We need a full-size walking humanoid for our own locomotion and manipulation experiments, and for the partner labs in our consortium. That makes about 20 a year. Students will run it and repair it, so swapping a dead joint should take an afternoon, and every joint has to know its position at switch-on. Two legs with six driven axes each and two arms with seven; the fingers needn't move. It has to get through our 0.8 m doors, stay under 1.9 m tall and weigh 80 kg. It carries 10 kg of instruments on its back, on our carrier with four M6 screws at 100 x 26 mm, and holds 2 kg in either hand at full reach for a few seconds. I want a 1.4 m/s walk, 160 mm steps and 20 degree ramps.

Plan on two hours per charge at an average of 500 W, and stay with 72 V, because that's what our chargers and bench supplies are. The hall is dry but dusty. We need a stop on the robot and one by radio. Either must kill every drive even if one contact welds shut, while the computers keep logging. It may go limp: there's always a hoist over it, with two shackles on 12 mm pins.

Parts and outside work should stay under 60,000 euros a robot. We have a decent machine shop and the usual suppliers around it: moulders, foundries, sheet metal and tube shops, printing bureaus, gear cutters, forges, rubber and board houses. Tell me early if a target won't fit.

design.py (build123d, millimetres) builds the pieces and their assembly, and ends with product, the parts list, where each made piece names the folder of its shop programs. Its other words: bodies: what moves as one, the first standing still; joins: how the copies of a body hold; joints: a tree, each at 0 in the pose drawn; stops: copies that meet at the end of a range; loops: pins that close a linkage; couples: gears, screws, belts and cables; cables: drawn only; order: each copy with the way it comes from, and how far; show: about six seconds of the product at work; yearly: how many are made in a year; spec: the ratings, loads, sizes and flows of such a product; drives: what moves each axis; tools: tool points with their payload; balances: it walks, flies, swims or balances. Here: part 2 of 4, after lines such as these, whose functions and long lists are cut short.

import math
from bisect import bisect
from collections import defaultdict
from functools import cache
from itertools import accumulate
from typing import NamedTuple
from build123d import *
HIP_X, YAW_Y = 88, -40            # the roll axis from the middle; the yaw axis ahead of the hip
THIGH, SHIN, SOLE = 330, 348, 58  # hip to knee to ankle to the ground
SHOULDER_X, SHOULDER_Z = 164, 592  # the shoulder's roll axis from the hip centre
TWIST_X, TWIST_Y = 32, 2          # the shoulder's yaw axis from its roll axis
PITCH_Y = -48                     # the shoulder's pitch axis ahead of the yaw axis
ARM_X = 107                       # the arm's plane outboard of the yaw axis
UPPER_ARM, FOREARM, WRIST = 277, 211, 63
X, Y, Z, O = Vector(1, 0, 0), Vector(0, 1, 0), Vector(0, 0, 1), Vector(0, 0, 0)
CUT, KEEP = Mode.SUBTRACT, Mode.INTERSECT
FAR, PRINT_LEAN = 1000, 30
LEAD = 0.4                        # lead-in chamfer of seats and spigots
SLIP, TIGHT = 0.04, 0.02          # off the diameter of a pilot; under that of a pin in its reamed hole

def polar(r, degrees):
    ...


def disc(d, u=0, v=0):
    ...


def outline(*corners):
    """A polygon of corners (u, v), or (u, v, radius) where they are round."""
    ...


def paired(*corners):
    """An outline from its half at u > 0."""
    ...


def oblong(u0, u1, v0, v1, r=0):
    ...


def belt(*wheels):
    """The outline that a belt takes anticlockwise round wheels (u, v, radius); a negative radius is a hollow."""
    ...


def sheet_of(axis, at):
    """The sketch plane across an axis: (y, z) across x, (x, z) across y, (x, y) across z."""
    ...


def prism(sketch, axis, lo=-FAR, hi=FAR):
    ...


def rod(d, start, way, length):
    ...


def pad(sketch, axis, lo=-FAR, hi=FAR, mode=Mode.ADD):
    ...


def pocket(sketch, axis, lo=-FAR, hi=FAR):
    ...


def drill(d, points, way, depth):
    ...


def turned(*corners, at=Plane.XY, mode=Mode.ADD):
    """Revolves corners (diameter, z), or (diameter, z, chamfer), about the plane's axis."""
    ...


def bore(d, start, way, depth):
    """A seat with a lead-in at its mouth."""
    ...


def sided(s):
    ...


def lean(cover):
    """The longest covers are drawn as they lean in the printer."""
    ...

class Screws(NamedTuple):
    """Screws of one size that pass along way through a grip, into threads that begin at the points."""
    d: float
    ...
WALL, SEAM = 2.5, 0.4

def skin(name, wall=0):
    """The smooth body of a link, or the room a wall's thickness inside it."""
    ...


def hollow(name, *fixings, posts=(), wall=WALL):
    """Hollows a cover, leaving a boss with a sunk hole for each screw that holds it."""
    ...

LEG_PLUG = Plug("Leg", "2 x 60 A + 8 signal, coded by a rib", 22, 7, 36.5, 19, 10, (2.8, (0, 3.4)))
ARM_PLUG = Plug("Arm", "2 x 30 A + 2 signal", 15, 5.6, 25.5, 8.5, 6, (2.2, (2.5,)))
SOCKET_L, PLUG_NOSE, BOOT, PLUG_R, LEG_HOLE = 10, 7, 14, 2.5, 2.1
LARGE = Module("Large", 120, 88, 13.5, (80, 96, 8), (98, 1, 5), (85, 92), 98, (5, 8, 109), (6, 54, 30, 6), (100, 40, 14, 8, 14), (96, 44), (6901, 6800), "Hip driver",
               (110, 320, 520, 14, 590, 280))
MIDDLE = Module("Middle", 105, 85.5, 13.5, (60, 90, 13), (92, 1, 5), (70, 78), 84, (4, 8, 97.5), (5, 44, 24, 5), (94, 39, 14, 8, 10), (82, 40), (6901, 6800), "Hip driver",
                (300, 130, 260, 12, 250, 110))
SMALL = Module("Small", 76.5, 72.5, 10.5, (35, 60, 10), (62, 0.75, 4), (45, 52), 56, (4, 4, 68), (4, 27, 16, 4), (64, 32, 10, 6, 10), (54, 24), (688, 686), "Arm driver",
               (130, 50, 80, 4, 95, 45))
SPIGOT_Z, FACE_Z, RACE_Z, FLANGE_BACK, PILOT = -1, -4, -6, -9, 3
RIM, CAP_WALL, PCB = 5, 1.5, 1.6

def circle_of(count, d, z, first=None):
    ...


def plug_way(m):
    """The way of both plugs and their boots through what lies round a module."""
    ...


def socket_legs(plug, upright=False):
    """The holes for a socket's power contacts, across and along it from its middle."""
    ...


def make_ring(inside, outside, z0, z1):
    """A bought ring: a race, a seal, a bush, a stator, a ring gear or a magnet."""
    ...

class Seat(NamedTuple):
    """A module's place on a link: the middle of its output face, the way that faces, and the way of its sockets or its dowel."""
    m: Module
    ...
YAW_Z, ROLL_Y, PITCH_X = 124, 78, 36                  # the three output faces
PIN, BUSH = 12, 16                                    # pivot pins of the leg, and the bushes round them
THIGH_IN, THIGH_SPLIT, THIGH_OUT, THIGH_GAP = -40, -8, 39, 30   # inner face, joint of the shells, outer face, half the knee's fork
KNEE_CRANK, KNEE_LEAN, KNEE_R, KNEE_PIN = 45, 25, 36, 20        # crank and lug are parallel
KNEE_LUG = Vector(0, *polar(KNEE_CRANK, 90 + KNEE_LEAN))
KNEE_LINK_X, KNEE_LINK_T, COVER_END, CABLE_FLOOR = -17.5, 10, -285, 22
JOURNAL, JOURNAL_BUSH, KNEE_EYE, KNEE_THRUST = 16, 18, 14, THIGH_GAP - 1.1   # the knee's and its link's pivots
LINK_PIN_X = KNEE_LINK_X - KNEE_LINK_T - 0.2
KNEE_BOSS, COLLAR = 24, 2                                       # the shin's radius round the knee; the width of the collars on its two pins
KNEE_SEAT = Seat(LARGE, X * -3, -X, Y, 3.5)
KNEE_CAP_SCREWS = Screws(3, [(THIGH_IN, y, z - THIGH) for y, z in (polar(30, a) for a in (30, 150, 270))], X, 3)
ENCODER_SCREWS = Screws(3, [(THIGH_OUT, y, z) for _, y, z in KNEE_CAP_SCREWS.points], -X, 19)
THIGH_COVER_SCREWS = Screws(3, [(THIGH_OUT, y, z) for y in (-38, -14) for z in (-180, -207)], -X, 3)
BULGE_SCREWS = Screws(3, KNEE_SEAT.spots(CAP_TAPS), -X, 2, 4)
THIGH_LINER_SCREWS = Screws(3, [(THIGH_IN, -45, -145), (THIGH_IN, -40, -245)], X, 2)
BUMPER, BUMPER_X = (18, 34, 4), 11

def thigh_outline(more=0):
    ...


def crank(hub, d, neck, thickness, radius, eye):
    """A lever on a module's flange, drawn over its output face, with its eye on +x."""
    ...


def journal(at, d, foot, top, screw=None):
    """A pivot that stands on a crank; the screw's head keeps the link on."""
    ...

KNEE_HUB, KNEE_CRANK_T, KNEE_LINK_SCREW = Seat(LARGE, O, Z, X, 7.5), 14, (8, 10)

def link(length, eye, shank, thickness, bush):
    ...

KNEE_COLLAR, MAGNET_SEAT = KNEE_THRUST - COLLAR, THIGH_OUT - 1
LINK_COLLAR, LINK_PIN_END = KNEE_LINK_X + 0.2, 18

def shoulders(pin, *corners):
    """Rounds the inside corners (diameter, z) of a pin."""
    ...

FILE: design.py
@cache
def make_link_pin():
    """Pressed into the shin's lug up to its collar, which sets the link's end play."""
    collar, (thread, length) = JOURNAL + 4, KNEE_LINK_SCREW
    with BuildPart() as pin:
        turned((0, LINK_PIN_X), (JOURNAL, LINK_PIN_X, LEAD), (JOURNAL, LINK_COLLAR), (collar, LINK_COLLAR), (collar, LINK_COLLAR + COLLAR),
               (JOURNAL, LINK_COLLAR + COLLAR), (JOURNAL, LINK_PIN_END, 0.8), (0, LINK_PIN_END))
        shoulders(pin, (JOURNAL, LINK_COLLAR), (JOURNAL, LINK_COLLAR + COLLAR))
        Screws(thread, [Z * LINK_PIN_X], Z, 0, length).threads()
    return pin.part


@cache
def make_bumper():
    a, b, thickness = BUMPER
    with BuildPart() as bumper:
        pad(oblong(-a / 2, a / 2, -b / 2, b / 2, 2), "z", 0, thickness)
    return bumper.part


@cache
def make_knee_cap():
    with BuildPart() as cap:
        turned((0, 1), (27, 1), (27, 0), (2 * KNEE_R, 0), (2 * KNEE_R, 7, LEAD), (0, 7))
        pocket(disc(50), "z", 5.5)
        for a in range(0, 360, 90):
            pocket(belt((*polar(16, a - 16), 5.5), (*polar(16, a + 16), 5.5)), "z", 3)
        drill(3.4, [p for k, p in enumerate(circle_of(12, 60, 7, 60)) if k % 4], -Z, 3)
        Screws(3, circle_of(3, 60, 0), -Z, KNEE_CAP_SCREWS.grip).holes(4)
    return cap.part


ENCODER = 42, 2.5, 14.5   # its diameter, and the heights of its faces in the housing, 1 mm over the magnet


@cache
def make_encoder_housing():
    with BuildPart() as housing:
        turned((0, 27), (ENCODER[0] - 4, 27), (ENCODER[0] - 4, ENCODER[2]), (ENCODER[0] + 0.1, ENCODER[2]), (ENCODER[0] + 0.1, 0, LEAD), (2 * KNEE_R, 0, LEAD),
               (2 * KNEE_R, 30, 1.5), (0, 30))
        Screws(3, circle_of(3, 60, 0), -Z, ENCODER_SCREWS.grip).holes(11)
        drill(4.2, [(17, 0, 23.5)], X, 20)
    return housing.part


def make_knee_encoder():
    return make_ring(0, *ENCODER)


@cache
def make_thigh_cover(s):
    with BuildPart() as cover:
        add(skin("thigh"))
        pad(outline((-99, 99), (-99, COVER_END), (-8, COVER_END, 8), (-4, -200, 200), (16, -122, 100), (80, -36), (80, 99)), "x", THIGH_IN + SEAM, mode=KEEP)
        hollow("thigh", THIGH_COVER_SCREWS, BULGE_SCREWS)
        pocket(thigh_outline(1), "x", hi=THIGH_SPLIT + 10)
        pocket(oblong(0, 99, -200, -10), "x", hi=THIGH_SPLIT + 10)
        extrude(Plane(KNEE_SEAT.at, KNEE_SEAT.clock, KNEE_SEAT.out) * sheet_of("x", 52) * plug_way(LARGE), 20, dir=KNEE_SEAT.clock, mode=CUT)
        sided(s)
        lean(cover)
    return cover.part


@cache
def make_thigh_liner(s):
    """The cover's inner half."""
    with BuildPart() as liner:
        add(skin("thigh"))
        pad(outline((-99, -124), (-99, COVER_END), (-42, COVER_END, 10), (-24, -215, 90), (-30, -134, 20), (-50, -124)), "x", -49, THIGH_IN, KEEP)
        THIGH_LINER_SCREWS.holes(10)
        sided(s)
    return liner.part


# ---------------------------------------------------------------- shin and ankle
SHIN_HALF, FORK_OUT, FORK_IN, FORK_R, GUARD_END = 28.5, 25, 17, 14, -315
UPPER_DRIVE = Seat(SMALL, Vector(SHIN_HALF - 1, -28, -92), X, Y, 5)
LOWER_DRIVE = Seat(SMALL, Vector(1 - SHIN_HALF, -19, -178), -X, Y, 5)
ANKLE_HUB = Seat(SMALL, O, Z, X, 7)
ANKLE_CRANK, CRANK_BOSS, HEEL_PIN, HEEL_LUG = 40, 17.5, Vector(34, 40, 0), 12   # crank and heel are equal levers
LONG_ROD, SHORT_ROD = 262, 176                        # from ball to ball
BALL_D, BALL_HALF, ROD_END, ROD_IN = 19, 8, 36, 12    # M8 rod end: ball, half its width, centre to end, thread in use
ROD_D, ROD_THREAD, LOCK_NUT, WASHER = 8, 20, 4, 1.6   # each ball sits on a hardened washer
BALL_OUT = BALL_HALF + WASHER
DRIVE_R = 43
# The shin's front runs from the lower drive's wall to the fork
SHIN_SLOPE = math.atan2(-LOWER_DRIVE.at.Y, SHIN + LOWER_DRIVE.at.Z) + math.asin((DRIVE_R - FORK_R) / math.hypot(LOWER_DRIVE.at.Y, SHIN + LOWER_DRIVE.at.Z))
SHIN_IN, SHIN_UP = Vector(0, math.cos(SHIN_SLOPE), math.sin(SHIN_SLOPE)), Vector(0, -math.sin(SHIN_SLOPE), math.cos(SHIN_SLOPE))
GUARD_SCREWS = Screws(3, [(x, -52, -26) for x in (-12, 12)], Y, 10)
CALF_IN = X.cross(LOWER_DRIVE.at - UPPER_DRIVE.at).normalized()
GUARD_LOW_SCREW = Screws(3, [(UPPER_DRIVE.at + LOWER_DRIVE.at) / 2 - CALF_IN * DRIVE_R], CALF_IN, 10)
STRIPE_SCREWS = Screws(3, [Z * -SHIN - SHIN_IN * FORK_R + SHIN_UP * up for up in (78, 128)], SHIN_IN, 10)
CLEVIS_UNDER, CLEVIS_TOP, CROSS_Y, LUG = -32, -25, 21.5, 12
FOOT_UNDER, ARCH, FOOT_HALF = 6 - SOLE, -42, 34
CLEVIS_SCREWS = Screws(5, [(x, y, CLEVIS_UNDER) for x in (-24, 24) for y in (-11, 11)], Z, 4, 6)


@cache
def make_shin(s):
    (_, y1, z1), (_, y2, z2) = UPPER_DRIVE.at, LOWER_DRIVE.at
    with BuildPart() as shin:
        pad(belt((KNEE_LUG.Y, KNEE_LUG.Z, KNEE_EYE), (-42, -10, 10), (-63, -45, -11), (y1, z1, DRIVE_R), (y2, z2, DRIVE_R), (0, -SHIN, FORK_R), (y2, z2, DRIVE_R), (0, 0, KNEE_BOSS)),
            "x", -SHIN_HALF, SHIN_HALF)
        pocket(oblong(-80, 80, -16, 80), "x", hi=KNEE_LINK_X + 0.5)           # the knee link swings here
        for lo, hi, web in ((-FAR, -FORK_OUT, (-FAR, -4)), (FORK_OUT, FAR, (4, FAR))):
            pocket(oblong(-80, 80, -400, -226), "x", lo, hi)
            pocket(belt((-29, -240, 9), (-11, -284, 9), (1, -284, 9), (5, -240, 9)), "x", *web)
        pocket(oblong(-FORK_IN, FORK_IN, -400, 48 - SHIN, 7), "y")
        for seat in UPPER_DRIVE, LOWER_DRIVE:
            drill(SMALL.d + 1, [seat.at + seat.out * FACE_Z], -seat.out, 2 * SHIN_HALF)
            seat.cut_mount(5)
        for d, seat, way in (KNEE_PIN, X * KNEE_COLLAR, -X), (JOURNAL, KNEE_LUG + X * (LINK_COLLAR + COLLAR), X):
            bore(d - 1.5 * TIGHT, seat, way, 2 * SHIN_HALF)
            drill(d + 5, [seat], -way, COLLAR)
        for way in X, -X:
            bore(BUSH, Z * -SHIN - way * FORK_OUT, way, FORK_OUT)
        GUARD_SCREWS.threads()
        STRIPE_SCREWS.threads()
        GUARD_LOW_SCREW.threads()
        sided(s)
    return shin.part


def stripe_outline(more=0):
    return oblong(-8 - more, 8 + more, -340, -230 + more, 8 + more)


def guard_blank():
    add(skin("shin"))
    pad(outline((-99, 60), (-99, GUARD_END), (-26, GUARD_END, 4), (-40, -250, 200), (-60, -180, 100), (-70, -64, 34), (-17, -46, 6), (-41, -16, 30), (-43, 60)), "x", mode=KEEP)


@cache
def make_shin_guard():
    with BuildPart() as guard:
        guard_blank()
        pad(paired((60, -400), (60, 14), (29, 40, 12), (29, 57, 8)), "y", mode=KEEP)
        pocket(stripe_outline(SEAM), "y")
        hollow("shin", GUARD_SCREWS, GUARD_LOW_SCREW)
        lean(guard)
    return guard.part


@cache
def make_shin_stripe():
    """A strip with two screws of its own, let into the lower end of the guard."""
    with BuildPart() as stripe:
        guard_blank()
        pad(stripe_outline(), "y", mode=KEEP)
        hollow("shin", STRIPE_SCREWS)
    return stripe.part


@cache
def make_ankle_crank():
    with BuildPart() as lever:
        crank(ANKLE_HUB, 42, 6.5, 12.5, ANKLE_CRANK, 9)
        pad(disc(18, ANKLE_CRANK), "z", 12.5, CRANK_BOSS)
        drill(ROD_D, [(ANKLE_CRANK, 0, 0)], Z, CRANK_BOSS)
    return lever.part


ROD_RELIEF = 6.2, 2.5


@cache
def make_ankle_rod(length):
    end, (root, width) = length - 2 * (ROD_END - ROD_IN), ROD_RELIEF
    half = (0, 0), (ROD_D, 0, 0.9), (ROD_D, ROD_THREAD - width), (root, ROD_THREAD - width), (root, ROD_THREAD), (ROD_D, ROD_THREAD)
    with BuildPart() as bar:
        turned(*half, *((d, end - z, *edge) for d, z, *edge in reversed(half)))
    return bar.part


@cache
def make_rod_end():
    with BuildPart() as eye:
        pad(disc(25), "x", -4, 4)
        add(rod(12.5, Z * -ROD_END, Z, ROD_END - 16))
        pad(oblong(-4.5, 4.5, -17, -10), "x", -4, 4)
        Sphere(BALL_D / 2 + 0.02, mode=CUT)
        drill(ROD_D, [Z * -ROD_END], Z, ROD_IN + 5)
    return eye.part


@cache
def make_rod_ball():
    with BuildPart() as ball:
        Sphere(BALL_D / 2)
        Cylinder(BALL_D / 2, 2 * BALL_HALF, mode=KEEP)
        Cylinder(6, 2 * BALL_HALF)
        Cylinder(ROD_D / 2 + 0.02, 2 * BALL_HALF, mode=CUT)
    return ball.part


@cache
def make_lock_nut():
    with BuildPart() as nut:
        pad(outline(*(polar(13 / math.sqrt(3), a) for a in range(0, 360, 60))), "z", 0, LOCK_NUT)
        drill(ROD_D, [O], Z, LOCK_NUT)
    return nut.part


@cache
def make_ankle_cross():
    x = FORK_IN - 0.2
    with BuildPart() as cross:
        pad(paired((10, -CROSS_Y, 2), (10, -10, 4.5), (x, -10, 2), (x, 10, 2), (10, 10, 4.5), (10, CROSS_Y, 2)), "z", -10, 10)
        drill(PIN - TIGHT, [X * -x], X, 2 * x)
        for way in Y, -Y:
            drill(PIN - TIGHT, [way * CROSS_Y], -way, 11.5)
    return cross.part


@cache
def make_foot_clevis():
    near, (x, y, _) = CROSS_Y + 0.2, HEEL_PIN
    with BuildPart() as clevis:
        pad(oblong(-x, x, -near - LUG, y + 9), "z", CLEVIS_UNDER, CLEVIS_TOP)
        for lo in -near - LUG, near:
            pad(paired((LUG, CLEVIS_TOP), (LUG, LUG, LUG)), "y", lo, lo + LUG)
        for lo in -x, x - HEEL_LUG:
            pad(outline((y - 9, CLEVIS_TOP), (y + 9, CLEVIS_TOP), (y + 9, 9, 9), (y - 9, 9, 9)), "x", lo, lo + HEEL_LUG)
            drill(ROD_D, [(lo, y, 0)], X, HEEL_LUG)
        for way in Y, -Y:
            bore(BUSH, way * (near + LUG), -way, LUG)
        CLEVIS_SCREWS.threads(CLEVIS_TOP - CLEVIS_UNDER)
    return clevis.part


FOOT_ARCH = (-52, FOOT_UNDER, 10), (-26, ARCH, 20), (58, ARCH, 20), (78, FOOT_UNDER, 6)
TREAD_TOP, SKIRT = FOOT_UNDER + 5, 3.5
TOE = paired((22, -175, 16), (46, -146, 40), (54, -104, 100), (50, -54, 8))
HEEL = paired((41, 80, 8), (40, 126, 30), (22, 145, 14))


def foot_body(more=0):
    """A beam, and a tread that backs each sole up to the shoe's skirt."""
    beam = prism(oblong(-FOOT_HALF - more, FOOT_HALF + more, -100 - more, 105 + more, 16 + more), "z", FOOT_UNDER - more, CLEVIS_UNDER)
    return [beam, *(prism(Face(sole.outer_wire().offset_2d(more - SKIRT)), "z", FOOT_UNDER - more, TREAD_TOP + more) for sole in (TOE, HEEL))]


@cache
def make_foot_plate():
    with BuildPart() as plate:
        add(foot_body())
        pocket(oblong(-60, 60, TOE.bounding_box().max.Y - SKIRT, HEEL.bounding_box().min.Y + SKIRT), "z", hi=ARCH)
        CLEVIS_SCREWS.holes(8)
    return plate.part


@cache
def make_shoe():
    """A cover only: it lies on the foot plate's beam, and its skirt ends short of the soles."""
    with BuildPart() as shoe:
        add(skin("shoe").rotate(Axis.X, 90))
        pad(outline((-200, FOOT_UNDER), *FOOT_ARCH, (200, FOOT_UNDER), (200, 0), (-200, 0)), "x", mode=KEEP)
        pocket(disc(500), "z", hi=FOOT_UNDER + SEAM)
        add(foot_body(0.3), mode=CUT)
        pocket(oblong(-FOOT_HALF - 1, FOOT_HALF + 1, -36, 51, 2), "z")
    return shoe.part


@cache
def make_toe_sole():
    with BuildPart() as sole:
        pad(TOE, "z", -SOLE, FOOT_UNDER)
    return sole.part


@cache
def make_heel_sole():
    with BuildPart() as sole:
        pad(HEEL, "z", -SOLE, FOOT_UNDER)
    return sole.part


# ---------------------------------------------------------------- shoulder
ARM_ROLL_Y, ARM_YAW_Z, ARM_PITCH_X = 70, -58, -15     # the three output faces
ARM_ROLL_HUB = Seat(SMALL, Y * ARM_ROLL_Y, -Y, -Z, 12)
ARM_YAW_SEAT = Seat(SMALL, Vector(TWIST_X, TWIST_Y, ARM_YAW_Z), Z, Y, 3.5)
ARM_YAW_HUB = Seat(SMALL, Z * ARM_YAW_Z, Z, Y, 10.5)
ARM_PITCH_SEAT = Seat(SMALL, Vector(ARM_PITCH_X, PITCH_Y, 0), X, Z, 3.5)
SLEEVE_HUB = Seat(SMALL, O, Z, X, 12)
PLATE_IN, PLATE_OUT = -22, -15                        # the faces of the upper arm's plate; the cheek mirrors them
SLEEVE_D, SLEEVE_L, SLEEVE_CIRCLE = 90, ARM_X + PLATE_IN - ARM_PITCH_X, 84
SLEEVE_SEAT = SLEEVE_L - FACE_Z                       # the output face of the elbow's module
NECK_X, NECK_WAYS = -45, (Z, -Y)                      # two screws hold the neck of the arm's cover to the sleeve
NECK_SCREWS = [Screws(3, [X * NECK_X + way * SLEEVE_D / 2], -way, 2.5, 5.5) for way in NECK_WAYS]


@cache
def make_roll_bracket(s):
    under = ARM_YAW_Z + FACE_Z
    with BuildPart() as bracket:
        pad(belt((0, 0, 24), (-19, under + 9, -11), (-8, under, 0), (50, under, 0), (50, under + 8, 0)), "y", 53, 63)
        pad(belt((TWIST_X, TWIST_Y, 42), (61, 53, -11), (50, 63, 0), (-8, 63, 0), (-8, 53, 0)), "z", under, under + 8)
        ARM_ROLL_HUB.add_hub(44, 7)
        ARM_ROLL_HUB.cut_hub(17)
        ARM_YAW_SEAT.cut_mount(8)
        sided(s)
    return bracket.part


@cache
def make_yaw_arm(s):
    face, under = ARM_PITCH_X + FACE_Z, ARM_YAW_Z + 5
    with BuildPart() as arm:
        pad(belt((0, 0, 22), (face, PITCH_Y + 24, 0), (face, PITCH_Y - 24, 0), (face + 12, PITCH_Y - 24, 0)), "z", under, under + 10)
        pad(belt((PITCH_Y, 0, 42), (PITCH_Y - 30.5, under + 10, -6.5), (PITCH_Y - 24, under + 8, 0), (-12, under + 8, 0), (-12, under + 10, 0), (-14, under + 16.5, -6.5)), "x", face, face + 7.5)
        ARM_YAW_HUB.add_hub(42, 5)
        ARM_YAW_HUB.cut_hub(15)
        ARM_PITCH_SEAT.cut_mount(7.5)
        sided(s)
    return arm.part


@cache
def make_shoulder_sleeve():
    """It turns with the pitch module, and holds the elbow's module inside it."""
    with BuildPart() as sleeve:
        turned((0, 5), (74, 5, 0.8), (74, 28), (SLEEVE_D, 28, 0.8), (SLEEVE_D, SLEEVE_L, LEAD), (78, SLEEVE_L, LEAD), (78, 32), (68, 32), (68, 12), (0, 12))
        SLEEVE_HUB.add_hub(44, 5)
        SLEEVE_HUB.cut_hub(12)
        Screws(3, circle_of(4, SLEEVE_CIRCLE, SLEEVE_L, 0), -Z, PLATE_OUT - PLATE_IN).threads()
        for way in Y, -X, -Y:                         # for the cover's neck, on either arm
            drill(3, [way * (SLEEVE_D / 2 + 1) + Z * (ARM_X - ARM_PITCH_X + NECK_X)], -way, 8)
        pocket(Pos(0, SLEEVE_SEAT) * plug_way(SMALL), "x", SMALL.plug.mouth)
    return sleeve.part


# ---------------------------------------------------------------- upper arm
ELBOW_CRANK, ELBOW_LEAN, ELBOW_LINK_X, ELBOW_LINK_T = 24, 30, 2.5, 8   # crank and lug are parallel
ELBOW_LUG = Vector(0, *polar(ELBOW_CRANK, -90 - ELBOW_LEAN))
ELBOW_SEAT = Seat(SMALL, X * (PLATE_IN - FACE_Z), X, Y, 2.5)
ELBOW_HUB, ELBOW_CRANK_T, ELBOW_LINK_SCREW, ELBOW_PIN_X = Seat(SMALL, O, Z, X, 7.5), 12, (4, 6), ELBOW_LINK_X + 0.3
SLEEVE_SCREWS = Screws(3, [(PLATE_IN, *polar(SLEEVE_CIRCLE / 2, a)) for a in range(0, 360, 90)], -X, PLATE_OUT - PLATE_IN)
CHEEK_SCREWS = Screws(4, [(PLATE_OUT, 10, z) for z in (-213, -232)], -X, 24, 6)
CHEEK_DOWELS = [Vector(PLATE_OUT, 10, z) for z in (-203, -242)]   # they bring the elbow's two bushes in line
INNER_ARM_SCREWS = Screws(3, [(PLATE_IN, y, z) for y, z in ((-22, -52), (-19, -120), (-19, -209))], X, 2)
OUTER_ARM_SCREWS = Screws(3, [(PLATE_OUT, 12, z) for z in (-90, -175)], X, 11, 5)
NECK_END, INSERT, ARM_CABLE_HOLE = -72, (4, 6), Vector(-50, 3, -64)


@cache
def make_arm_plate(s):
    with BuildPart() as plate:
        pad(belt((0, 0, SLEEVE_D / 2), (-56, -70, -30), (-17, -240, 8), (0, -UPPER_ARM, 18), (14, -240, 8), (52, -70, -30)), "x", PLATE_IN, PLATE_OUT)
        ELBOW_SEAT.cut_mount(PLATE_OUT - PLATE_IN)
        bore(14, (PLATE_OUT, 0, -UPPER_ARM), -X, 7)
        SLEEVE_SCREWS.holes()
        OUTER_ARM_SCREWS.holes()
        CHEEK_SCREWS.threads(7)
        drill(4 - TIGHT, CHEEK_DOWELS, -X, 7)
        INNER_ARM_SCREWS.threads(7)
        sided(s)
    return plate.part


@cache
def make_elbow_cheek(s):
    with BuildPart() as cheek:
        pad(belt((10, -207, 10), (0, -UPPER_ARM, 18), (10, -238, 10)), "x", -PLATE_OUT, -PLATE_IN)
        pad(belt((10, -207, 10), (10, -238, 10)), "x", PLATE_OUT, -PLATE_OUT)
        bore(14, (-PLATE_IN, 0, -UPPER_ARM), -X, 7)
        CHEEK_SCREWS.holes(13)
        drill(4 + TIGHT, CHEEK_DOWELS, X, 7)
        sided(s)
    return cheek.part


@cache
def make_elbow_crank():
    with BuildPart() as lever:
        crank(ELBOW_HUB, 42, 4, ELBOW_CRANK_T, ELBOW_CRANK, 8)
        journal(ELBOW_CRANK, 8, ELBOW_CRANK_T, ELBOW_PIN_X - ELBOW_SEAT.at.X, ELBOW_LINK_SCREW)
    return lever.part


@cache
def make_elbow_link():
    with BuildPart() as bar:
        link(UPPER_ARM, 8, 5, ELBOW_LINK_T, 10)
    return bar.part


def upper_arm_blank(lo, hi):
    add(skin("upper arm"))
    pad(belt((-70, 70, 0), (-70, -243, 0), (-34, -243, 0), (0, -UPPER_ARM, 26), (36, -264, 0), (70, -264, 0), (70, 70, 0)), "x", lo, hi, KEEP)


def elbow_cap_room(lo, hi, z):
    return prism(oblong(lo, hi, *z, (hi - lo) / 2), "y", hi=-16)


ELBOW_CAP, SEAM_JOG = (-18, 22, (-330, -177)), -187   # under the jog, the inner cover reaches to the cap


@cache
def make_inner_arm_cover(s):
    with BuildPart() as cover:
        upper_arm_blank(NECK_END, 0)
        pocket(outline((-16, -330), (80, -330), (80, 80), (-80, 80), (-80, SEAM_JOG), (-16, SEAM_JOG)), "x", PLATE_IN)
        add(elbow_cap_room(*ELBOW_CAP), mode=CUT)
        hollow("upper arm", INNER_ARM_SCREWS, OUTER_ARM_SCREWS, *NECK_SCREWS)
        pocket(disc(SLEEVE_D + 0.4), "x")
        extrude(Plane(ARM_CABLE_HOLE, Y, X - Z) * oblong(-8.5, 8.5, -4.5, 4.5, 3), 28, mode=CUT)   # the wrist's lead and its plug pass here
        sided(s)
        lean(cover)
    return cover.part


@cache
def make_outer_arm_cover(s):
    with BuildPart() as cover:
        upper_arm_blank(PLATE_IN + SEAM, FAR)
        pocket(oblong(-80, SEAM - 16, -330, SEAM_JOG + SEAM), "x", hi=0)
        add(elbow_cap_room(*ELBOW_CAP), mode=CUT)
        hollow("upper arm", posts=[rod(10, p, X, 90) for p in OUTER_ARM_SCREWS.points])
        drill(INSERT[0] + 0.1, OUTER_ARM_SCREWS.points, X, INSERT[1] + 1)
        drill(12, [(25, 0, -UPPER_ARM)], X, 20)
        sided(s)
        lean(cover)
    return cover.part


@cache
def make_elbow_cap(s):
    with BuildPart() as cap:
        upper_arm_blank(PLATE_IN, FAR)
        add(elbow_cap_room(*ELBOW_CAP), mode=KEEP)
        hollow("upper arm")
        pocket(oblong(-10, 8, -330, -218, 2), "y")
        pocket(oblong(-19, 17, -330, -237), "y")
        pocket(oblong(0, 30, -330, -260), "y")
        sided(s)
    return cap.part


def make_insert():
    return make_ring(3, INSERT[0], -INSERT[1], 0)


# ---------------------------------------------------------------- forearm, wrist and hand
SERVO_D, SERVO_L, SERVO_FACE, SERVO_CIRCLE = 52, 44, 34, 22   # the bought wrist actuator, and its face from the wrist's middle
SERVO_TAPS = [Vector(x, y, -SERVO_L) for x in (-8, 8) for y in (-19, 19)]
ANGLE_TOP, ANGLE_T, FOREARM_HALF = 39, 7, 14.5
SERVO_BACK = ANGLE_TOP + SERVO_L - FOREARM
SERVO_SCREWS = Screws(3, [(p.Y, p.X, SERVO_BACK) for p in SERVO_TAPS], -Z, 6)
FOREARM_SCREWS = Screws(3, [(-FOREARM_HALF, 0, z) for z in (-75, -105)], X, 10)
ANGLE_SCREWS = Screws(3, circle_of(3, SERVO_CIRCLE, ANGLE_TOP, 30), Z, 3.5, 5)
ANGLE_BACK_SCREWS = Screws(3, [(p.X, SERVO_L - SERVO_FACE, p.Y) for p in SERVO_TAPS], -Y, 6)
YAW_STAR = Screws(3, [(p.X, -SERVO_FACE, p.Y) for p in circle_of(6, SERVO_CIRCLE, 0)], Y, 2.5)
PITCH_STAR = Screws(3, [(SERVO_FACE, p.X, p.Y - WRIST) for p in circle_of(6, SERVO_CIRCLE, 0)], -X, 2.5)
CUFF_D, CUFF_END, STUB = 46, -78, 28
CUFF_SCREW = Screws(5, [(-STUB / 2, 0, -64)], -X, 30, 5)
FOREARM_CAP = -19, 21, (-106, 20)


@cache
def make_forearm_frame(s):
    top = SERVO_BACK + 6
    with BuildPart() as frame:
        pad(belt((0, 0, 16), (ELBOW_LUG.Y, ELBOW_LUG.Z, 10), (-25, -54, -11), (-14, SERVO_BACK, 0), (14, SERVO_BACK, 0)), "x", -FOREARM_HALF, FOREARM_HALF)
        pad(oblong(-14, 14, SERVO_BACK, top), "x", -23, 23)
        pocket(oblong(ELBOW_LINK_X - ELBOW_LINK_T - 0.5, ELBOW_LINK_X + 0.5, -41, 30, 4.4), "y")
        drill(10 - TIGHT, [X * -FOREARM_HALF], X, 2 * FOREARM_HALF)
        drill(8 - TIGHT, [ELBOW_LUG - X * FOREARM_HALF], X, 2 * FOREARM_HALF)
        SERVO_SCREWS.holes()
        FOREARM_SCREWS.threads()
        sided(s)
    return frame.part


def forearm_blank():
    add(skin("forearm"))
    pad(outline((-50, -70), (-50, -176), (60, -176), (60, -21), (34, -21, 20)), "x", mode=KEEP)


@cache
def make_forearm_cover(s):
    with BuildPart() as cover:
        forearm_blank()
        add(elbow_cap_room(*FOREARM_CAP), mode=CUT)
        hollow("forearm", FOREARM_SCREWS)
        sided(s)
    return cover.part


@cache
def make_forearm_cap(s):
    with BuildPart() as cap:
        forearm_blank()
        add(elbow_cap_room(*FOREARM_CAP), mode=KEEP)
        hollow("forearm")
        sided(s)
    return cap.part


@cache
def make_servo_case():
    with BuildPart() as case:
        turned((0, -9.1), (32.1, -9.1), (32.1, -2), (SERVO_D, -2, 1), (SERVO_D, -SERVO_L, 1), (0, -SERVO_L))
        pad(oblong(-SERVO_D / 2 - 3, 0, -7, 7, 1), "z", 3 - SERVO_L, 13 - SERVO_L)   # its two sockets
        drill(3, SERVO_TAPS, Z, 7)
    return case.part


@cache
def make_servo_output():
    with BuildPart() as output:
        turned((0, 0), (32, 0, LEAD), (32, -9), (0, -9))
        drill(3, circle_of(6, SERVO_CIRCLE, 0), -Z, 7)
    return output.part


@cache
def make_wrist_angle():
    back = SERVO_L - SERVO_FACE
    with BuildPart() as angle:
        pad(belt((0, 0, SERVO_D / 2), (20, ANGLE_TOP - ANGLE_T, 0), (-20, ANGLE_TOP - ANGLE_T, 0)), "y", back, back + 6)
        pad(outline((-20, back + 6), (-20, -20, 20), (20, -20, 20), (20, back + 6)), "z", ANGLE_TOP - ANGLE_T, ANGLE_TOP)
        ANGLE_SCREWS.holes(ANGLE_T - ANGLE_SCREWS.grip)
        ANGLE_BACK_SCREWS.holes()
    return angle.part


@cache
def make_wrist_bracket(s):
    inner, outer, end = SERVO_FACE, SERVO_FACE + 6, -WRIST - 24
    with BuildPart() as bracket:
        pad(outline((-24, -outer), (outer, -outer, 18), (outer, 24), (inner, 24), (inner, -inner, 12), (-24, -inner)), "z", end, 24)
        pad(outline((-24, 24, 24), (-24, -66, 24), (16, -66, 11), (30, end), (50, end), (50, 8), (18, 24, 20)), "y", mode=KEEP)
        pad(outline((-50, 30), (-50, -58), (-22, end, 20), (24, end, 24), (24, -8, 30), (-24, 30)), "x", mode=KEEP)
        for star in YAW_STAR, PITCH_STAR:
            star.holes(3.5)
        drill(8, [Y * -inner], -Y, 6)
        drill(8, [(inner, 0, -WRIST)], X, 6)
        sided(s)
    return bracket.part


@cache
def make_cuff():
    with BuildPart() as cuff:
        turned((0, -ANGLE_TOP), (CUFF_D, -ANGLE_TOP, 0.8), (CUFF_D, CUFF_END, 0.8), (STUB, CUFF_END, LEAD), (STUB, -52), (0, -52))
        Screws(3, circle_of(3, SERVO_CIRCLE, -ANGLE_TOP, 0), -Z, ANGLE_SCREWS.grip, 5).threads()
        CUFF_SCREW.holes(8)
        drill(5, [Z * -64], -X, CUFF_D / 2)
    return cuff.part


def phalanx(sketch, axis, middle, width):
    bar = prism(sketch, axis, middle - width / 2, middle + width / 2)
    ends = bar.faces().filter_by(GeomType.PLANE).filter_by({"x": Axis.X, "y": Axis.Y}[axis])
    return bar.fillet(3.5, ends.edges())


@cache
def make_hand(s):
    with BuildPart() as hand:
        add(skin("palm"))
        turned((0, CUFF_END - 5), (STUB - 0.4, CUFF_END - 5), (STUB - 0.4, -53, 1), (0, -53))
        add(skin("palm", 3) & prism(disc(200), "z", -174, CUFF_END - 8), mode=CUT)
        drill(16, [Z * -53], -Z, 40)                  # the hollow palm drains through the stub
        for y, short in zip((-28.5, -9.5, 9.5, 28.5), (4, 0, 3, 11)):
            joint, tip = (-9, short / 2 - 221), (-38 + short / 2, short - 245)
            add(phalanx(belt((5, -186, 10), (*joint, 9)), "y", y, 17))
            add(phalanx(belt((*joint, 8), (*tip, 6)), "y", y, 15))
        add(phalanx(belt((-23, -114, 14), (-46, -152, 10)), "x", -13, 20))
        add(phalanx(belt((-46, -152, 9), (-52, -190, 7)), "x", -15, 17))
        drill(5.8, [(-20, 0, -64)], X, 40)
        sided(s)
    return hand.part


# ---------------------------------------------------------------- torso frame
PELVIS_UNDER, TRAY_Z, DECK_Z, NECK_Z, POST_TOP, SHELF = 118, 210, 490, 600, 944, 10
FRAME_X, FRAME_T, FRAME_FRONT, FRAME_BACK, CHEST_T, POST_D = 108, 8, -100, 80, 4, 20
SIDE_FACE, CHEST_FACE, SPINE_BACK = FRAME_X + FRAME_T, FRAME_FRONT - CHEST_T, ARM_ROLL_Y - FACE_Z
YAW_SEAT = Seat(MIDDLE, Vector(HIP_X, YAW_Y, YAW_Z), -Z, Y, 4.5)
ARM_ROLL_SEAT = Seat(SMALL, Vector(SHOULDER_X, ARM_ROLL_Y, SHOULDER_Z), -Y, Z, 5.5)


def flipped(v):
    return Vector(-Vector(v).X, Vector(v).Y, Vector(v).Z)


def both(thing):
    """A seat or a set of screws, and its mirror image."""
    if isinstance(thing, Seat):
        return thing, thing._replace(at=flipped(thing.at), out=flipped(thing.out), clock=flipped(thing.clock))
    return thing, thing._replace(points=[flipped(p) for p in thing.points], way=flipped(thing.way))


def across(*points):
    return [q for p in points for q in (Vector(p), flipped(p))]


TRAY_SCREWS = Screws(6, across((30, -87, TRAY_Z), (45, 16, TRAY_Z)), -Z, 3.5, 13)
TRAY_SIDE_SCREWS, DECK_SIDE_SCREWS = (Screws(5, [(FRAME_X, y, z + SHELF / 2) for y in (-85, -10, 50)], -X, FRAME_T) for z in (TRAY_Z, DECK_Z))
BATTERY = -20, 80, 220                                # its front and back, and its height
BATTERY_SCREWS = Screws(4, across(*((FRAME_X + FRAME_T / 2, FRAME_BACK, z) for z in (320, 420))), -Y, 3)
CHEST_PLATE_SCREWS = Screws(4, across(*((FRAME_X + FRAME_T / 2, FRAME_FRONT, z) for z in (240, 360, 470))), Y, CHEST_T)
SPINE_SCREWS = Screws(5, across(*((x, SPINE_BACK - SHELF / 2, DECK_Z + SHELF) for x in (25, 80))), Z, SHELF)
NECK_FRONT_SCREWS = Screws(5, across((18, FRAME_FRONT, NECK_Z + SHELF / 2)), Y, CHEST_T)
NECK_BACK_SCREWS = Screws(5, across((18, SPINE_BACK - SHELF, NECK_Z + SHELF / 2)), -Y, SHELF)
POST_SCREW = Screws(8, [Z * (NECK_Z + SHELF)], Z, SHELF)
FAN, FAN_AT, POWER_BOARD, POWER_AT, SPACER = (60, 15), Vector(58, -60, DECK_Z + SHELF), (170, 76), Vector(0, 20, DECK_Z + SHELF), 5
FAN_SCREWS = Screws(4, across(FAN_AT + (25, 25, 0), FAN_AT - (25, 25, 0)), -Z, FAN[1], 10)
POWER_HOLES = across(*((x, y, 0) for x in (27, 80) for y in (-33, 33)))

# The power board's sockets; those of the limbs and the fans are there twice, at x and -x
LIMB_SOCKETS = {"leg": (LEG_PLUG, 14, -22), "ankle": (ARM_PLUG, 40, -22), "arm": (ARM_PLUG, 64, -22)}
SOCKETS = {"brake": (-70, 14), "fan": (66, 32), "logic supply": (46, 29), "receiver": (-16, 32), "motion": (-40, 30), "vision": (-52, 30), "data": (6, 31)}
TERMINALS = {"bus": (32, 8), "converter in": (10, 8), "converter out": (-12, 8), "converter minus": (-33, 8), "minus": (-55, 8)}   # bolted, under the board
POWER_SCREWS = Screws(3, [POWER_AT + p for p in POWER_HOLES], -Z, SPACER + PCB)
CAMERA_TILT, CAMERA_BEND, CAMERA_LEG, CAMERA_T, CAMERA_R = 50, 403, 58, 2, 3
CAMERA_UP, CAMERA_LOOK = Vector(0, *polar(1, 90 + CAMERA_TILT)), Vector(0, *polar(-1, CAMERA_TILT))
CAMERA_PIVOT = Vector(0, CHEST_FACE - CAMERA_T - CAMERA_R, CAMERA_BEND)
BRACKET_SCREWS = Screws(4, across((10, CHEST_FACE, CAMERA_BEND - 16)), Y, CAMERA_T, 4)


class Unit(NamedTuple):
    """A bought box that two screws hold by its base."""
    what: str
    size: tuple                   # along its screws, across them, and out from its base
    at: Vector
    out: Vector
    along: Vector
    thread: float
    spacing: float
    grip: float
    grams: int

    @property
    def screws(self):
        return Screws(self.thread, [self.at + self.along * (k * self.spacing / 2) for k in (-1, 1)], self.out, self.grip)


UNITS = {
    "Motion computer": Unit("real-time computer with EtherCAT and CAN ports, 24 V 35 W", (110, 96, 45), Vector(-54, FRAME_FRONT, 300), Y, Z, 4, 70, CHEST_T, 750),
    "Vision computer": Unit("perception computer, 24 V 50 W", (110, 96, 60), Vector(54, FRAME_FRONT, 300), Y, Z, 4, 70, CHEST_T, 900),
    "Converter": Unit("two-way DC-DC converter 72 V to 24 V, 1200 W", (100, 86, 50), Vector(-58, FRAME_FRONT, 425), Y, Z, 4, 60, CHEST_T, 950),
    "Contactor": Unit("two contactors in series, 100 V 150 A, with 24 V coils, mirror contacts, precharge and 125 A fuse", (90, 64, 55), Vector(64, FRAME_FRONT, 420), Y, Z, 4, 60, CHEST_T, 750),
    "Logic supply": Unit("DC-DC converter 72 V to 24 V, 150 W", (60, 50, 25), Vector(56, FRAME_FRONT, 550), Y, Z, 4, 40, CHEST_T, 160),
    "Brake resistor": Unit("braking resistor in an aluminium case, 2.2 ohm 100 W, 2 kJ a pulse", (60, 46, 26), Vector(-56, FRAME_FRONT, 550), Y, Z, 4, 40, CHEST_T, 150),
    "Stop receiver": Unit("radio stop receiver with two-channel safety relay and monitored reset, 24 V 2 W", (60, 50, 20), Vector(0, FRAME_FRONT, 555), Y, Z, 4, 40, CHEST_T, 120),
    "Battery dock": Unit("floating blind-mate battery socket, touch-proof, 100 V 150 A, with a 5 A fused tap", (60, 22, 30), Vector(-FRAME_X, BATTERY[0] - 11, 355), X, Z, 4, 40, FRAME_T, 110),
    "Inertial unit": Unit("inertial measuring unit, 5 V 1 W", (50, 40, 24), Vector(0, -30, YAW_Z - FACE_Z), Z, Y, 4, 36, SHELF, 70),
    "Depth camera": Unit("stereo depth camera, USB 5 V 2 W", (90, 25, 25), CAMERA_PIVOT - CAMERA_LOOK * CAMERA_R + CAMERA_UP * CAMERA_LEG, CAMERA_LOOK, X, 3, 45, CAMERA_T, 75),
    "Stop button": Unit("emergency stop button in its box, 24 V 3 A, two break contacts", (44, 40, 30), Vector(0, SPINE_BACK, 578), Y, X, 4, 30, SHELF, 80),
}
CHEST_UNITS = "Motion computer", "Vision computer", "Converter", "Contactor", "Logic supply", "Brake resistor", "Stop receiver"
BLADES = 36, 10, 12               # the battery's plug: its length along the dock, its width, and how far it goes in
# The covers' screws
CHEST_SCREWS = Screws(3, across(*((x, CHEST_FACE, z) for x, z in ((81, 587), (118, 439), (55, 222)))), Y, 16, 4)
HATCH_SCREWS = Screws(3, across((9, CHEST_FACE, 228)), Y, 16, 4)
FLANK_SCREWS = Screws(3, [(SIDE_FACE, y, z) for y, z in ((-31, 418), (8, 418), (-31, 290))], -X, 24)
BELLY_SCREWS = Screws(3, [(SIDE_FACE, -66, 226)], -X, 24)
DOOR_SCREWS = Screws(3, across(*((FRAME_X + FRAME_T / 2, FRAME_BACK, z) for z in (290, 470))), -Y, 6)
BACK_SCREWS = Screws(3, across((85, SPINE_BACK, 530), (60, SPINE_BACK, 622)), -Y, 10)
LOAD_POINTS = Screws(6, across((50, SPINE_BACK, 514), (50, SPINE_BACK, 540)), -Y, 0)   # for a carrier of the payload, which hangs under the stop button
LOAD_STUD = 10, 44, 9             # it brings a load point's thread outside the back cover: across flats, length over the plate, and into it
SLING_EYE = 164, 650                                  # for the hoist, in each armhole
SKULL_SCREWS = Screws(3, [(0, POST_D / 2, z) for z in (715, 765)], -Y, 20, 5)
CROWN_SCREW = Screws(4, [Z * POST_TOP], -Z, 6)


# The legs' cables leave the pelvis at its back, through a split grommet that the tray holds down
LEG_PORT, PELVIS_BACK = (-27, 27, 186, TRAY_Z), 28
LEG_LEADS = {"leg": (LEG_PLUG.cable, 18, 199), "ankle": (ARM_PLUG.cable, 6, 194)}


@cache
def make_leg_grommet():
    with BuildPart() as grommet:
        pad(oblong(*LEG_PORT), "y", PELVIS_BACK - 8, PELVIS_BACK)
        for d, x, z in LEG_LEADS.values():
            drill(d - 0.2, across((x, PELVIS_BACK, z)), -Y, 8)
    return grommet.part


@cache
def make_pelvis():
    floor, r = YAW_Z - FACE_Z, 58
    with BuildPart() as pelvis:
        pad(paired((HIP_X + r, YAW_Y - r, r), (HIP_X + r, PELVIS_BACK, 66)), "z", PELVIS_UNDER, TRAY_Z)
        for seat in both(YAW_SEAT):
            drill(MIDDLE.d + 2, [seat.at + seat.out * FACE_Z], Z, TRAY_Z)
            seat.cut_mount(floor - PELVIS_UNDER)
            pocket(oblong(seat.at.X - 25, seat.at.X + 25, YAW_Y, 40), "z", TRAY_Z - 16)   # the module's plugs
        pocket(oblong(-27, 27, -74, 20, 11), "z", floor)
        pocket(oblong(-60, 60, YAW_Y - 22, YAW_Y + 22), "z", TRAY_Z - 20)
        pocket(oblong(*LEG_PORT[:2], 0, 40), "z", LEG_PORT[2])
        for way in (Vector(*polar(1, a)) for a in (-30, 0)):   # two sight holes in each side
            at = YAW_SEAT.at + way * (r + 1) + Z * 36
            drill(6.5, [at], -way, 8)
            drill(6.5, [flipped(at)], flipped(-way), 8)
        TRAY_SCREWS.threads()
        UNITS["Inertial unit"].screws.holes()
    return pelvis.part


@cache
def make_battery_tray():
    with BuildPart() as tray:
        pad(oblong(-FRAME_X, FRAME_X, FRAME_FRONT, FRAME_BACK), "z", TRAY_Z, TRAY_Z + SHELF)
        pocket(oblong(-84, 84, -72, -2, 12), "z")
        pocket(oblong(-84, 84, 38, 66, 12), "z")
        TRAY_SCREWS.holes(SHELF)
        for screws in both(TRAY_SIDE_SCREWS):
            screws.threads()
    return tray.part


@cache
def make_side_plate():
    with BuildPart() as plate:
        pad(oblong(FRAME_FRONT, FRAME_BACK, TRAY_Z, DECK_Z + SHELF), "x", FRAME_X, SIDE_FACE)
        for y0, y1, z0, z1 in ((-20, 46, 262, 345), (-20, 46, 360, 408), (-20, 46, 428, 470), (-80, -42, 245, 345), (-80, -42, 360, 470)):
            pocket(oblong(y0, y1, z0, z1, 10), "x")
        for screws in TRAY_SIDE_SCREWS, DECK_SIDE_SCREWS, both(UNITS["Battery dock"].screws)[1]:
            screws.holes()
        for screws in FLANK_SCREWS, BELLY_SCREWS:
            screws.threads(FRAME_T)
        for screws in CHEST_PLATE_SCREWS, BATTERY_SCREWS, DOOR_SCREWS:
            screws.threads()
    return plate.part


@cache
def make_deck():
    with BuildPart() as deck:
        pad(oblong(-FRAME_X, FRAME_X, FRAME_FRONT, FRAME_BACK), "z", DECK_Z, DECK_Z + SHELF)
        for p in across(FAN_AT):
            pocket(disc(56, p.X, p.Y), "z")
        pocket(oblong(-26, 26, -90, -22, 8), "z")
        pocket(oblong(-70, 70, -6, 46, 10), "z")
        SPINE_SCREWS.holes()
        FAN_SCREWS.threads(SHELF)
        POWER_SCREWS.threads(SHELF)
        for screws in both(DECK_SIDE_SCREWS):
            screws.threads()
    return deck.part


@cache
def make_shoulder_plate():
    x, z, foot = SHOULDER_X, SHOULDER_Z, DECK_Z + SHELF
    with BuildPart() as plate:
        half = (96, foot, 0), (108, 538, -12), (x, z, 42), (*SLING_EYE, 16), (137, 644, -10)
        pad(belt(*half, *((-u, v, r) for u, v, r in reversed(half))), "y", SPINE_BACK - SHELF, SPINE_BACK)
        drill(16, across((SLING_EYE[0], SPINE_BACK, SLING_EYE[1])), -Y, SHELF)
        for seat in both(ARM_ROLL_SEAT):
            seat.cut_mount(SHELF)
        for k in 1, -1:
            pocket(oblong(*sorted((k * 38, k * 108)), 562, 608, 10), "y")
        SPINE_SCREWS.threads()
        NECK_BACK_SCREWS.holes()
        BACK_SCREWS.threads(SHELF)
        LOAD_POINTS.threads(SHELF)
        UNITS["Stop button"].screws.holes()
        drill(9, [UNITS["Stop button"].at], -Y, SHELF)
    return plate.part


@cache
def make_load_stud():
    flats, length, tail = LOAD_STUD
    with BuildPart() as stud:
        pad(outline(*(polar(flats / math.sqrt(3), a) for a in range(0, 360, 60))), "z", 0, length)
        turned((0, -tail), (6, -tail, 0.6), (6, 1), (0, 1))
        Screws(6, [Z * length], -Z, 0).threads()
    return stud.part


@cache
def make_chest_plate():
    with BuildPart() as plate:
        pad(paired((90, TRAY_Z, 3), (SIDE_FACE + 3, 234, 3), (SIDE_FACE + 3, 405, 10), (130, 425, 10), (130, 452, 10), (SIDE_FACE + 3, 482, 10), (92, 545, 10), (92, 600, 8), (40, 614, 8)),
            "y", CHEST_FACE, FRAME_FRONT)
        for screws in CHEST_PLATE_SCREWS, NECK_FRONT_SCREWS, *(UNITS[name].screws for name in CHEST_UNITS):
            screws.holes()
        for screws in CHEST_SCREWS, HATCH_SCREWS, BRACKET_SCREWS:
            screws.threads(CHEST_T)
        pocket(oblong(-10, 10, 455, 485, 6), "y")     # the camera's cable
    return plate.part


@cache
def make_neck_plate():
    with BuildPart() as plate:
        pad(oblong(-28, 28, FRAME_FRONT, SPINE_BACK - SHELF), "z", NECK_Z, NECK_Z + SHELF)
        pocket(oblong(-16, 16, -76, -24, 10), "z")
        POST_SCREW.holes()
        NECK_FRONT_SCREWS.threads()
        NECK_BACK_SCREWS.threads()
    return plate.part


@cache
def make_neck_post():
    with BuildPart() as post:
        turned((0, NECK_Z + SHELF), (POST_D, NECK_Z + SHELF, 0.5), (POST_D, POST_TOP, 0.5), (0, POST_TOP))
        for screws in POST_SCREW, CROWN_SCREW, SKULL_SCREWS:
            screws.threads()
    return post.part


CAMERA_HALF, CAMERA_FOOT, CAMERA_TIP = 30, 24, 66


@cache
def make_camera_bracket():
    def side(r):
        a, b, c = (Vector(CAMERA_PIVOT.Y, CAMERA_PIVOT.Z) + polar(r, CAMERA_TILT * k / 2) for k in range(3))
        return [a - (0, CAMERA_FOOT), a, b, c, c + polar(CAMERA_TIP, 90 + CAMERA_TILT)]
    p, q = side(CAMERA_R), side(CAMERA_R + CAMERA_T)
    edges = [Edge.make_line(*ends) for ends in (p[:2], p[3:], q[:2], q[3:], (p[0], q[0]), (p[4], q[4]))] + [Edge.make_three_point_arc(*v[1:4]) for v in (p, q)]
    with BuildPart() as bracket:
        pad(Face(Wire(edges)), "x", -CAMERA_HALF, CAMERA_HALF)
        BRACKET_SCREWS.holes()
        UNITS["Depth camera"].screws.holes()
    return bracket.part


@cache
def make_unit(name):
    unit = UNITS[name]
    a, b, height = unit.size
    with BuildPart() as box:
        pad(oblong(-a / 2, a / 2, -b / 2, b / 2, 5), "z", 0, height)
        drill(unit.thread, [X * (k * unit.spacing / 2) for k in (-1, 1)], Z, 2 * unit.thread + 1)
        if name == "Stop button":
            turned((0, height), (22, height), (22, 46), (36, 46), (36, 57, 4), (0, 57))
        if name == "Battery dock":
            pocket(oblong(-BLADES[0] / 2 - 0.5, BLADES[0] / 2 + 0.5, -b, BLADES[2] + 1 - b / 2), "z", height - 5.5 - BLADES[1], height - 4.5)
        if name.endswith("computer") or name == "Converter":
            for k in range(-4, 5):
                pocket(oblong(-a, a, 9 * k - 2.5, 9 * k + 2.5), "z", height - 12)
    return box.part


@cache
def make_battery():
    """It slides in from behind into its dock, and is screwed to the side plates by two straps. Its button and charging socket lie under the door's edge."""
    dock, foot = UNITS["Battery dock"], TRAY_Z + SHELF
    end = dock.at.X + dock.size[2] - 5
    with BuildPart() as pack:
        pad(oblong(0.5 - FRAME_X, FRAME_X - 0.5, *BATTERY[:2], 6), "z", foot, foot + BATTERY[2])
        pad(oblong(end - BLADES[1], end, dock.at.Z - BLADES[0] / 2, dock.at.Z + BLADES[0] / 2, 2), "y", BATTERY[0] - BLADES[2], BATTERY[0])
        pocket(oblong(-55, 55, 356, 384, 10), "y", BATTERY[1] - 22)   # the grip
        for x, d, proud in (-45, 19, 3), (45, 26, 8):                 # the on/off button, and the charging socket with its cap
            pad(disc(d, x, foot + 21), "y", BATTERY[1], BATTERY[1] + proud)
        for p in BATTERY_SCREWS.points[::2]:
            pad(oblong(-SIDE_FACE - 2, SIDE_FACE + 2, p.Z - 10, p.Z + 10, 3), "y", FRAME_BACK, FRAME_BACK + BATTERY_SCREWS.grip)
        BATTERY_SCREWS.holes()
    return pack.part


@cache
def make_fan():
    half = FAN[0] / 2
    with BuildPart() as fan:
        pad(oblong(-half, half, -half, half, 4), "z", 0, FAN[1])
        for a in range(0, 360, 60):
            pocket(belt((*polar(17, a), 5), (*polar(21, a + 14), 6.5)), "z")
        drill(4.5, circle_of(4, 50 * math.sqrt(2), 0), Z, FAN[1])
    return fan.part


@cache
def make_power_board():
    a, b = POWER_BOARD
    with BuildPart() as board:
        pad(oblong(-a / 2, a / 2, -b / 2, b / 2), "z", 0, PCB)
        drill(3.2, POWER_HOLES, Z, PCB)
        drill(LEG_HOLE, across(*((x + u, y + v, 0) for plug, x, y in LIMB_SOCKETS.values() for u, v in socket_legs(plug, True))), Z, PCB)
    return board.part


def make_spacer():
    return make_ring(3.2, 6, 0, SPACER)


# ---------------------------------------------------------------- torso covers and head
STRAP_Y, CUTOUT, BELLY_SEAM, BACK_SEAM, DOOR_X, FLANK_END = 20, (-46, 66, 446), 235, 500, 120, 262
CHEST_JOINT, WING_X = 425, 166
DISH, COLLAR_BORDER = 5, 9        # the collar is sunk inside a raised border


def shield(more=0):
    """The chest cover from the front."""
    return paired((90 + more, 207 - more, 18), (110 + more, 380, 150), (128 + more, 455 - more, 45), (230, 501 - more), (230, 720))


def armhole(k, inset=0):
    return outline((k * (114 + inset), 720), (k * (114 + inset), 517 + inset, 45 - inset), (k * 240, 517 + inset), (k * 240, 720))


def hatch_outline(more=0):
    return paired((44 + more, 190), (36 + more, 247 + more, 9))


def collar_room(border=0):
    """Its sides are parallel, so that the chest and the back slide off past the collar."""
    return prism(paired((44 - 0.7 * border, border - 136, 22 - border), (78 - border, -45 + 0.2 * border, 70 - border), (78 - border, 62 - border, 41 - border)), "z", 600)


def torso_blank():
    add(skin("torso"))
    for k in 1, -1:
        pocket(armhole(k), "y")
    pocket(oblong(*CUTOUT[:2], CUTOUT[2], 560, 6), "x", 140)
    pocket(oblong(*CUTOUT[:2], CUTOUT[2], 560, 6), "x", hi=-140)


# The camera's hood, from its root inside the chest to its tip: y, half its width, its underside and top, and its corners' radius
HOOD = (-149, 74, 390, 508, 26), (-160, 59, 410, 481, 14), (-169, 54.5, 420, 466.5, 8.5), (-184, 50, 432, 446, 5.5)
HOOD_ROOM = (-140, 60.5, 400, 501, 14), (-181.5, 47.5, 433, 445, 4)


def hood(rows):
    return Solid.make_loft([(sheet_of("y", y) * oblong(-x, x, z0, z1, r)).outer_wire() for y, x, z0, z1, r in rows])


def hood_window():
    return oblong(-50, 50, 413, 466, 5)


def chest_blank(x0, x1, z0, z1):
    """The chest is too large for the printer, and is glued from sections"""
    torso_blank()
    pad(shield() & oblong(x0, x1, z0, z1), "y", hi=STRAP_Y, mode=KEEP)


@cache
def make_chest_cover():
    with BuildPart() as cover:
        chest_blank(-WING_X, WING_X, CHEST_JOINT, 710)
        add(collar_room(), mode=CUT)
        hollow("torso", CHEST_SCREWS)
        pocket(hood_window(), "y", hi=0)
    return cover.part


@cache
def make_chest_panel():
    with BuildPart() as panel:
        chest_blank(-WING_X, WING_X, 190, CHEST_JOINT)
        pocket(hatch_outline(SEAM), "y")
        pocket(oblong(-200, 200, 0, 200), "z")
        hollow("torso", CHEST_SCREWS)
        pocket(hood_window(), "y")
    return panel.part


@cache
def make_chest_wing(s):
    with BuildPart() as wing:
        chest_blank(WING_X, 220, CHEST_JOINT, 710)
        pocket(oblong(0, 300, 0, 200), "z")
        hollow("torso")
        sided(s)
    return wing.part


@cache
def make_camera_hood():
    camera = UNITS["Depth camera"]
    with BuildPart() as cover:
        add(hood(HOOD))
        add([hood(HOOD_ROOM), skin("torso")], mode=CUT)
        extrude(Plane(camera.at + CAMERA_LOOK * 24, X, CAMERA_LOOK) * oblong(-44, 44, -9, 9, 6), 15, mode=CUT)
    return cover.part


@cache
def make_hatch():
    with BuildPart() as hatch:
        add(skin("torso"))
        pad(hatch_outline() & shield(), "y", hi=0, mode=KEEP)
        hollow("torso", HATCH_SCREWS)
    return hatch.part


@cache
def make_back_cover():
    with BuildPart() as cover:
        torso_blank()
        pad(oblong(-150, 150, BACK_SEAM, 720), "y", STRAP_Y + SEAM, mode=KEEP)
        add(collar_room(), mode=CUT)
        hollow("torso", BACK_SCREWS)
        drill(38, [UNITS["Stop button"].at], Y, 90)
        drill(13, LOAD_POINTS.points, Y, 90)
    return cover.part


@cache
def make_battery_door():
    with BuildPart() as door:
        add(skin("torso"))
        pad(oblong(-DOOR_X, DOOR_X, FLANK_END, BACK_SEAM - SEAM), "y", 0, mode=KEEP)
        hollow("torso", DOOR_SCREWS)
        add([prism(oblong(-70, 70, z, z + 4, 2), "y") for z in range(446, 486, 9)], mode=CUT)
    return door.part


# The flank's side is a facet behind an upright crease. Rows: z, x at the crease, and x at the back
CREASE_Y, FACET = -60, ((225, 154, 134), (265, 155, 135), (340, 159, 139), (420, 170, 151), (470, 189, 182), (520, 203, 212))


def facet(wall=0):
    """What lies outside the facet, or outside its inner face."""
    def edge(y):
        t = (y - CREASE_Y) / 180
        points = [Vector(a + (b - a) * t - wall * (1.1 if z > 400 else 1), y, z) for z, a, b in FACET]
        far = [Vector(260, y, p.Z) for p in (points[-1], points[0])]
        return Wire([Edge.make_spline(points, parameters=[z for z, *_ in FACET]), *Wire.make_polygon([points[-1], *far, points[0]], close=False).edges()])
    return Solid.make_loft([edge(-100), edge(130)], ruled=True)


@cache
def make_flank(s):
    with BuildPart() as flank:
        torso_blank()
        pad(outline((-200, BELLY_SEAM), (-46, BELLY_SEAM), (-46, FLANK_END, 18), (200, FLANK_END), (200, 530), (-200, 530)), "x", 60, mode=KEEP)
        pocket(shield(SEAM), "y", hi=-45)
        pocket(shield(SEAM) & oblong(0, 300, 440, 720), "y", hi=0)
        pocket(outline((0, 0), (DOOR_X + SEAM, 0), (DOOR_X + SEAM, BACK_SEAM - SEAM), (150 + SEAM, BACK_SEAM - SEAM), (150 + SEAM, 720), (0, 720)), "y", STRAP_Y)
        add(facet(), mode=CUT)
        hollow("torso", FLANK_SCREWS, posts=[facet(WALL)])
        sided(s)
    return flank.part


@cache
def make_belly_cover():
    with BuildPart() as belly:
        add(skin("torso"))
        pad(outline((-200, 116), (-98, 116, 25), (-72, 168, 20), (-46, 186, 10), (-46, BELLY_SEAM - SEAM), (-200, BELLY_SEAM - SEAM)), "x", mode=KEEP)
        pocket(shield(SEAM), "y")
        hollow("torso", *both(BELLY_SCREWS))
    return belly.part


def rim_blank(lo, hi):
    add(skin("torso"))
    pad(armhole(1) - armhole(1, 10), "y", lo, hi, KEEP)
    pocket(oblong(*CUTOUT[:2], CUTOUT[2], 560, 6), "x", 140)
    hollow("torso", wall=2 * WALL)


@cache
def make_shoulder_rim(s):
    with BuildPart() as rim:
        rim_blank(-FAR, STRAP_Y)
        sided(s)
    return rim.part


@cache
def make_rear_rim(s):
    with BuildPart() as rim:
        rim_blank(STRAP_Y + SEAM, FAR)
        sided(s)
    return rim.part


@cache
def make_collar():
    with BuildPart() as collar:
        add(skin("torso"))
        add(collar_room(), mode=KEEP)
        hollow("torso", wall=DISH + WALL)
        add(collar_room(COLLAR_BORDER) - skin("torso", DISH), mode=CUT)
        pocket(disc(64, 0, -4), "z")
    return collar.part


def mask_outline(more=0):
    return outline((-130, 772 - more), (-98, 766 - more), (-72, 752 - more, 14), (-42 + more, 772 - more, 25), (-30 + more, 866 - more, 10), (110, 898 - more), (110, 990), (-130, 990))


@cache
def make_face_mask():
    with BuildPart() as mask:
        add(skin("head"))
        pad(mask_outline(), "x", mode=KEEP)
        hollow("head", CROWN_SCREW)
    return mask.part


@cache
def make_skull():
    with BuildPart() as skull:
        add(skin("skull"))
        pocket(mask_outline(SEAM), "x")
        add(skin("torso", DISH), mode=CUT)
        hollow("skull", SKULL_SCREWS)
    return skull.part


# ---------------------------------------------------------------- where everything goes
PLACES, BODIES = defaultdict(list), defaultdict(list)
LEANING = "Thigh cover", "Shin guard", "Inner arm cover", "Outer arm cover"
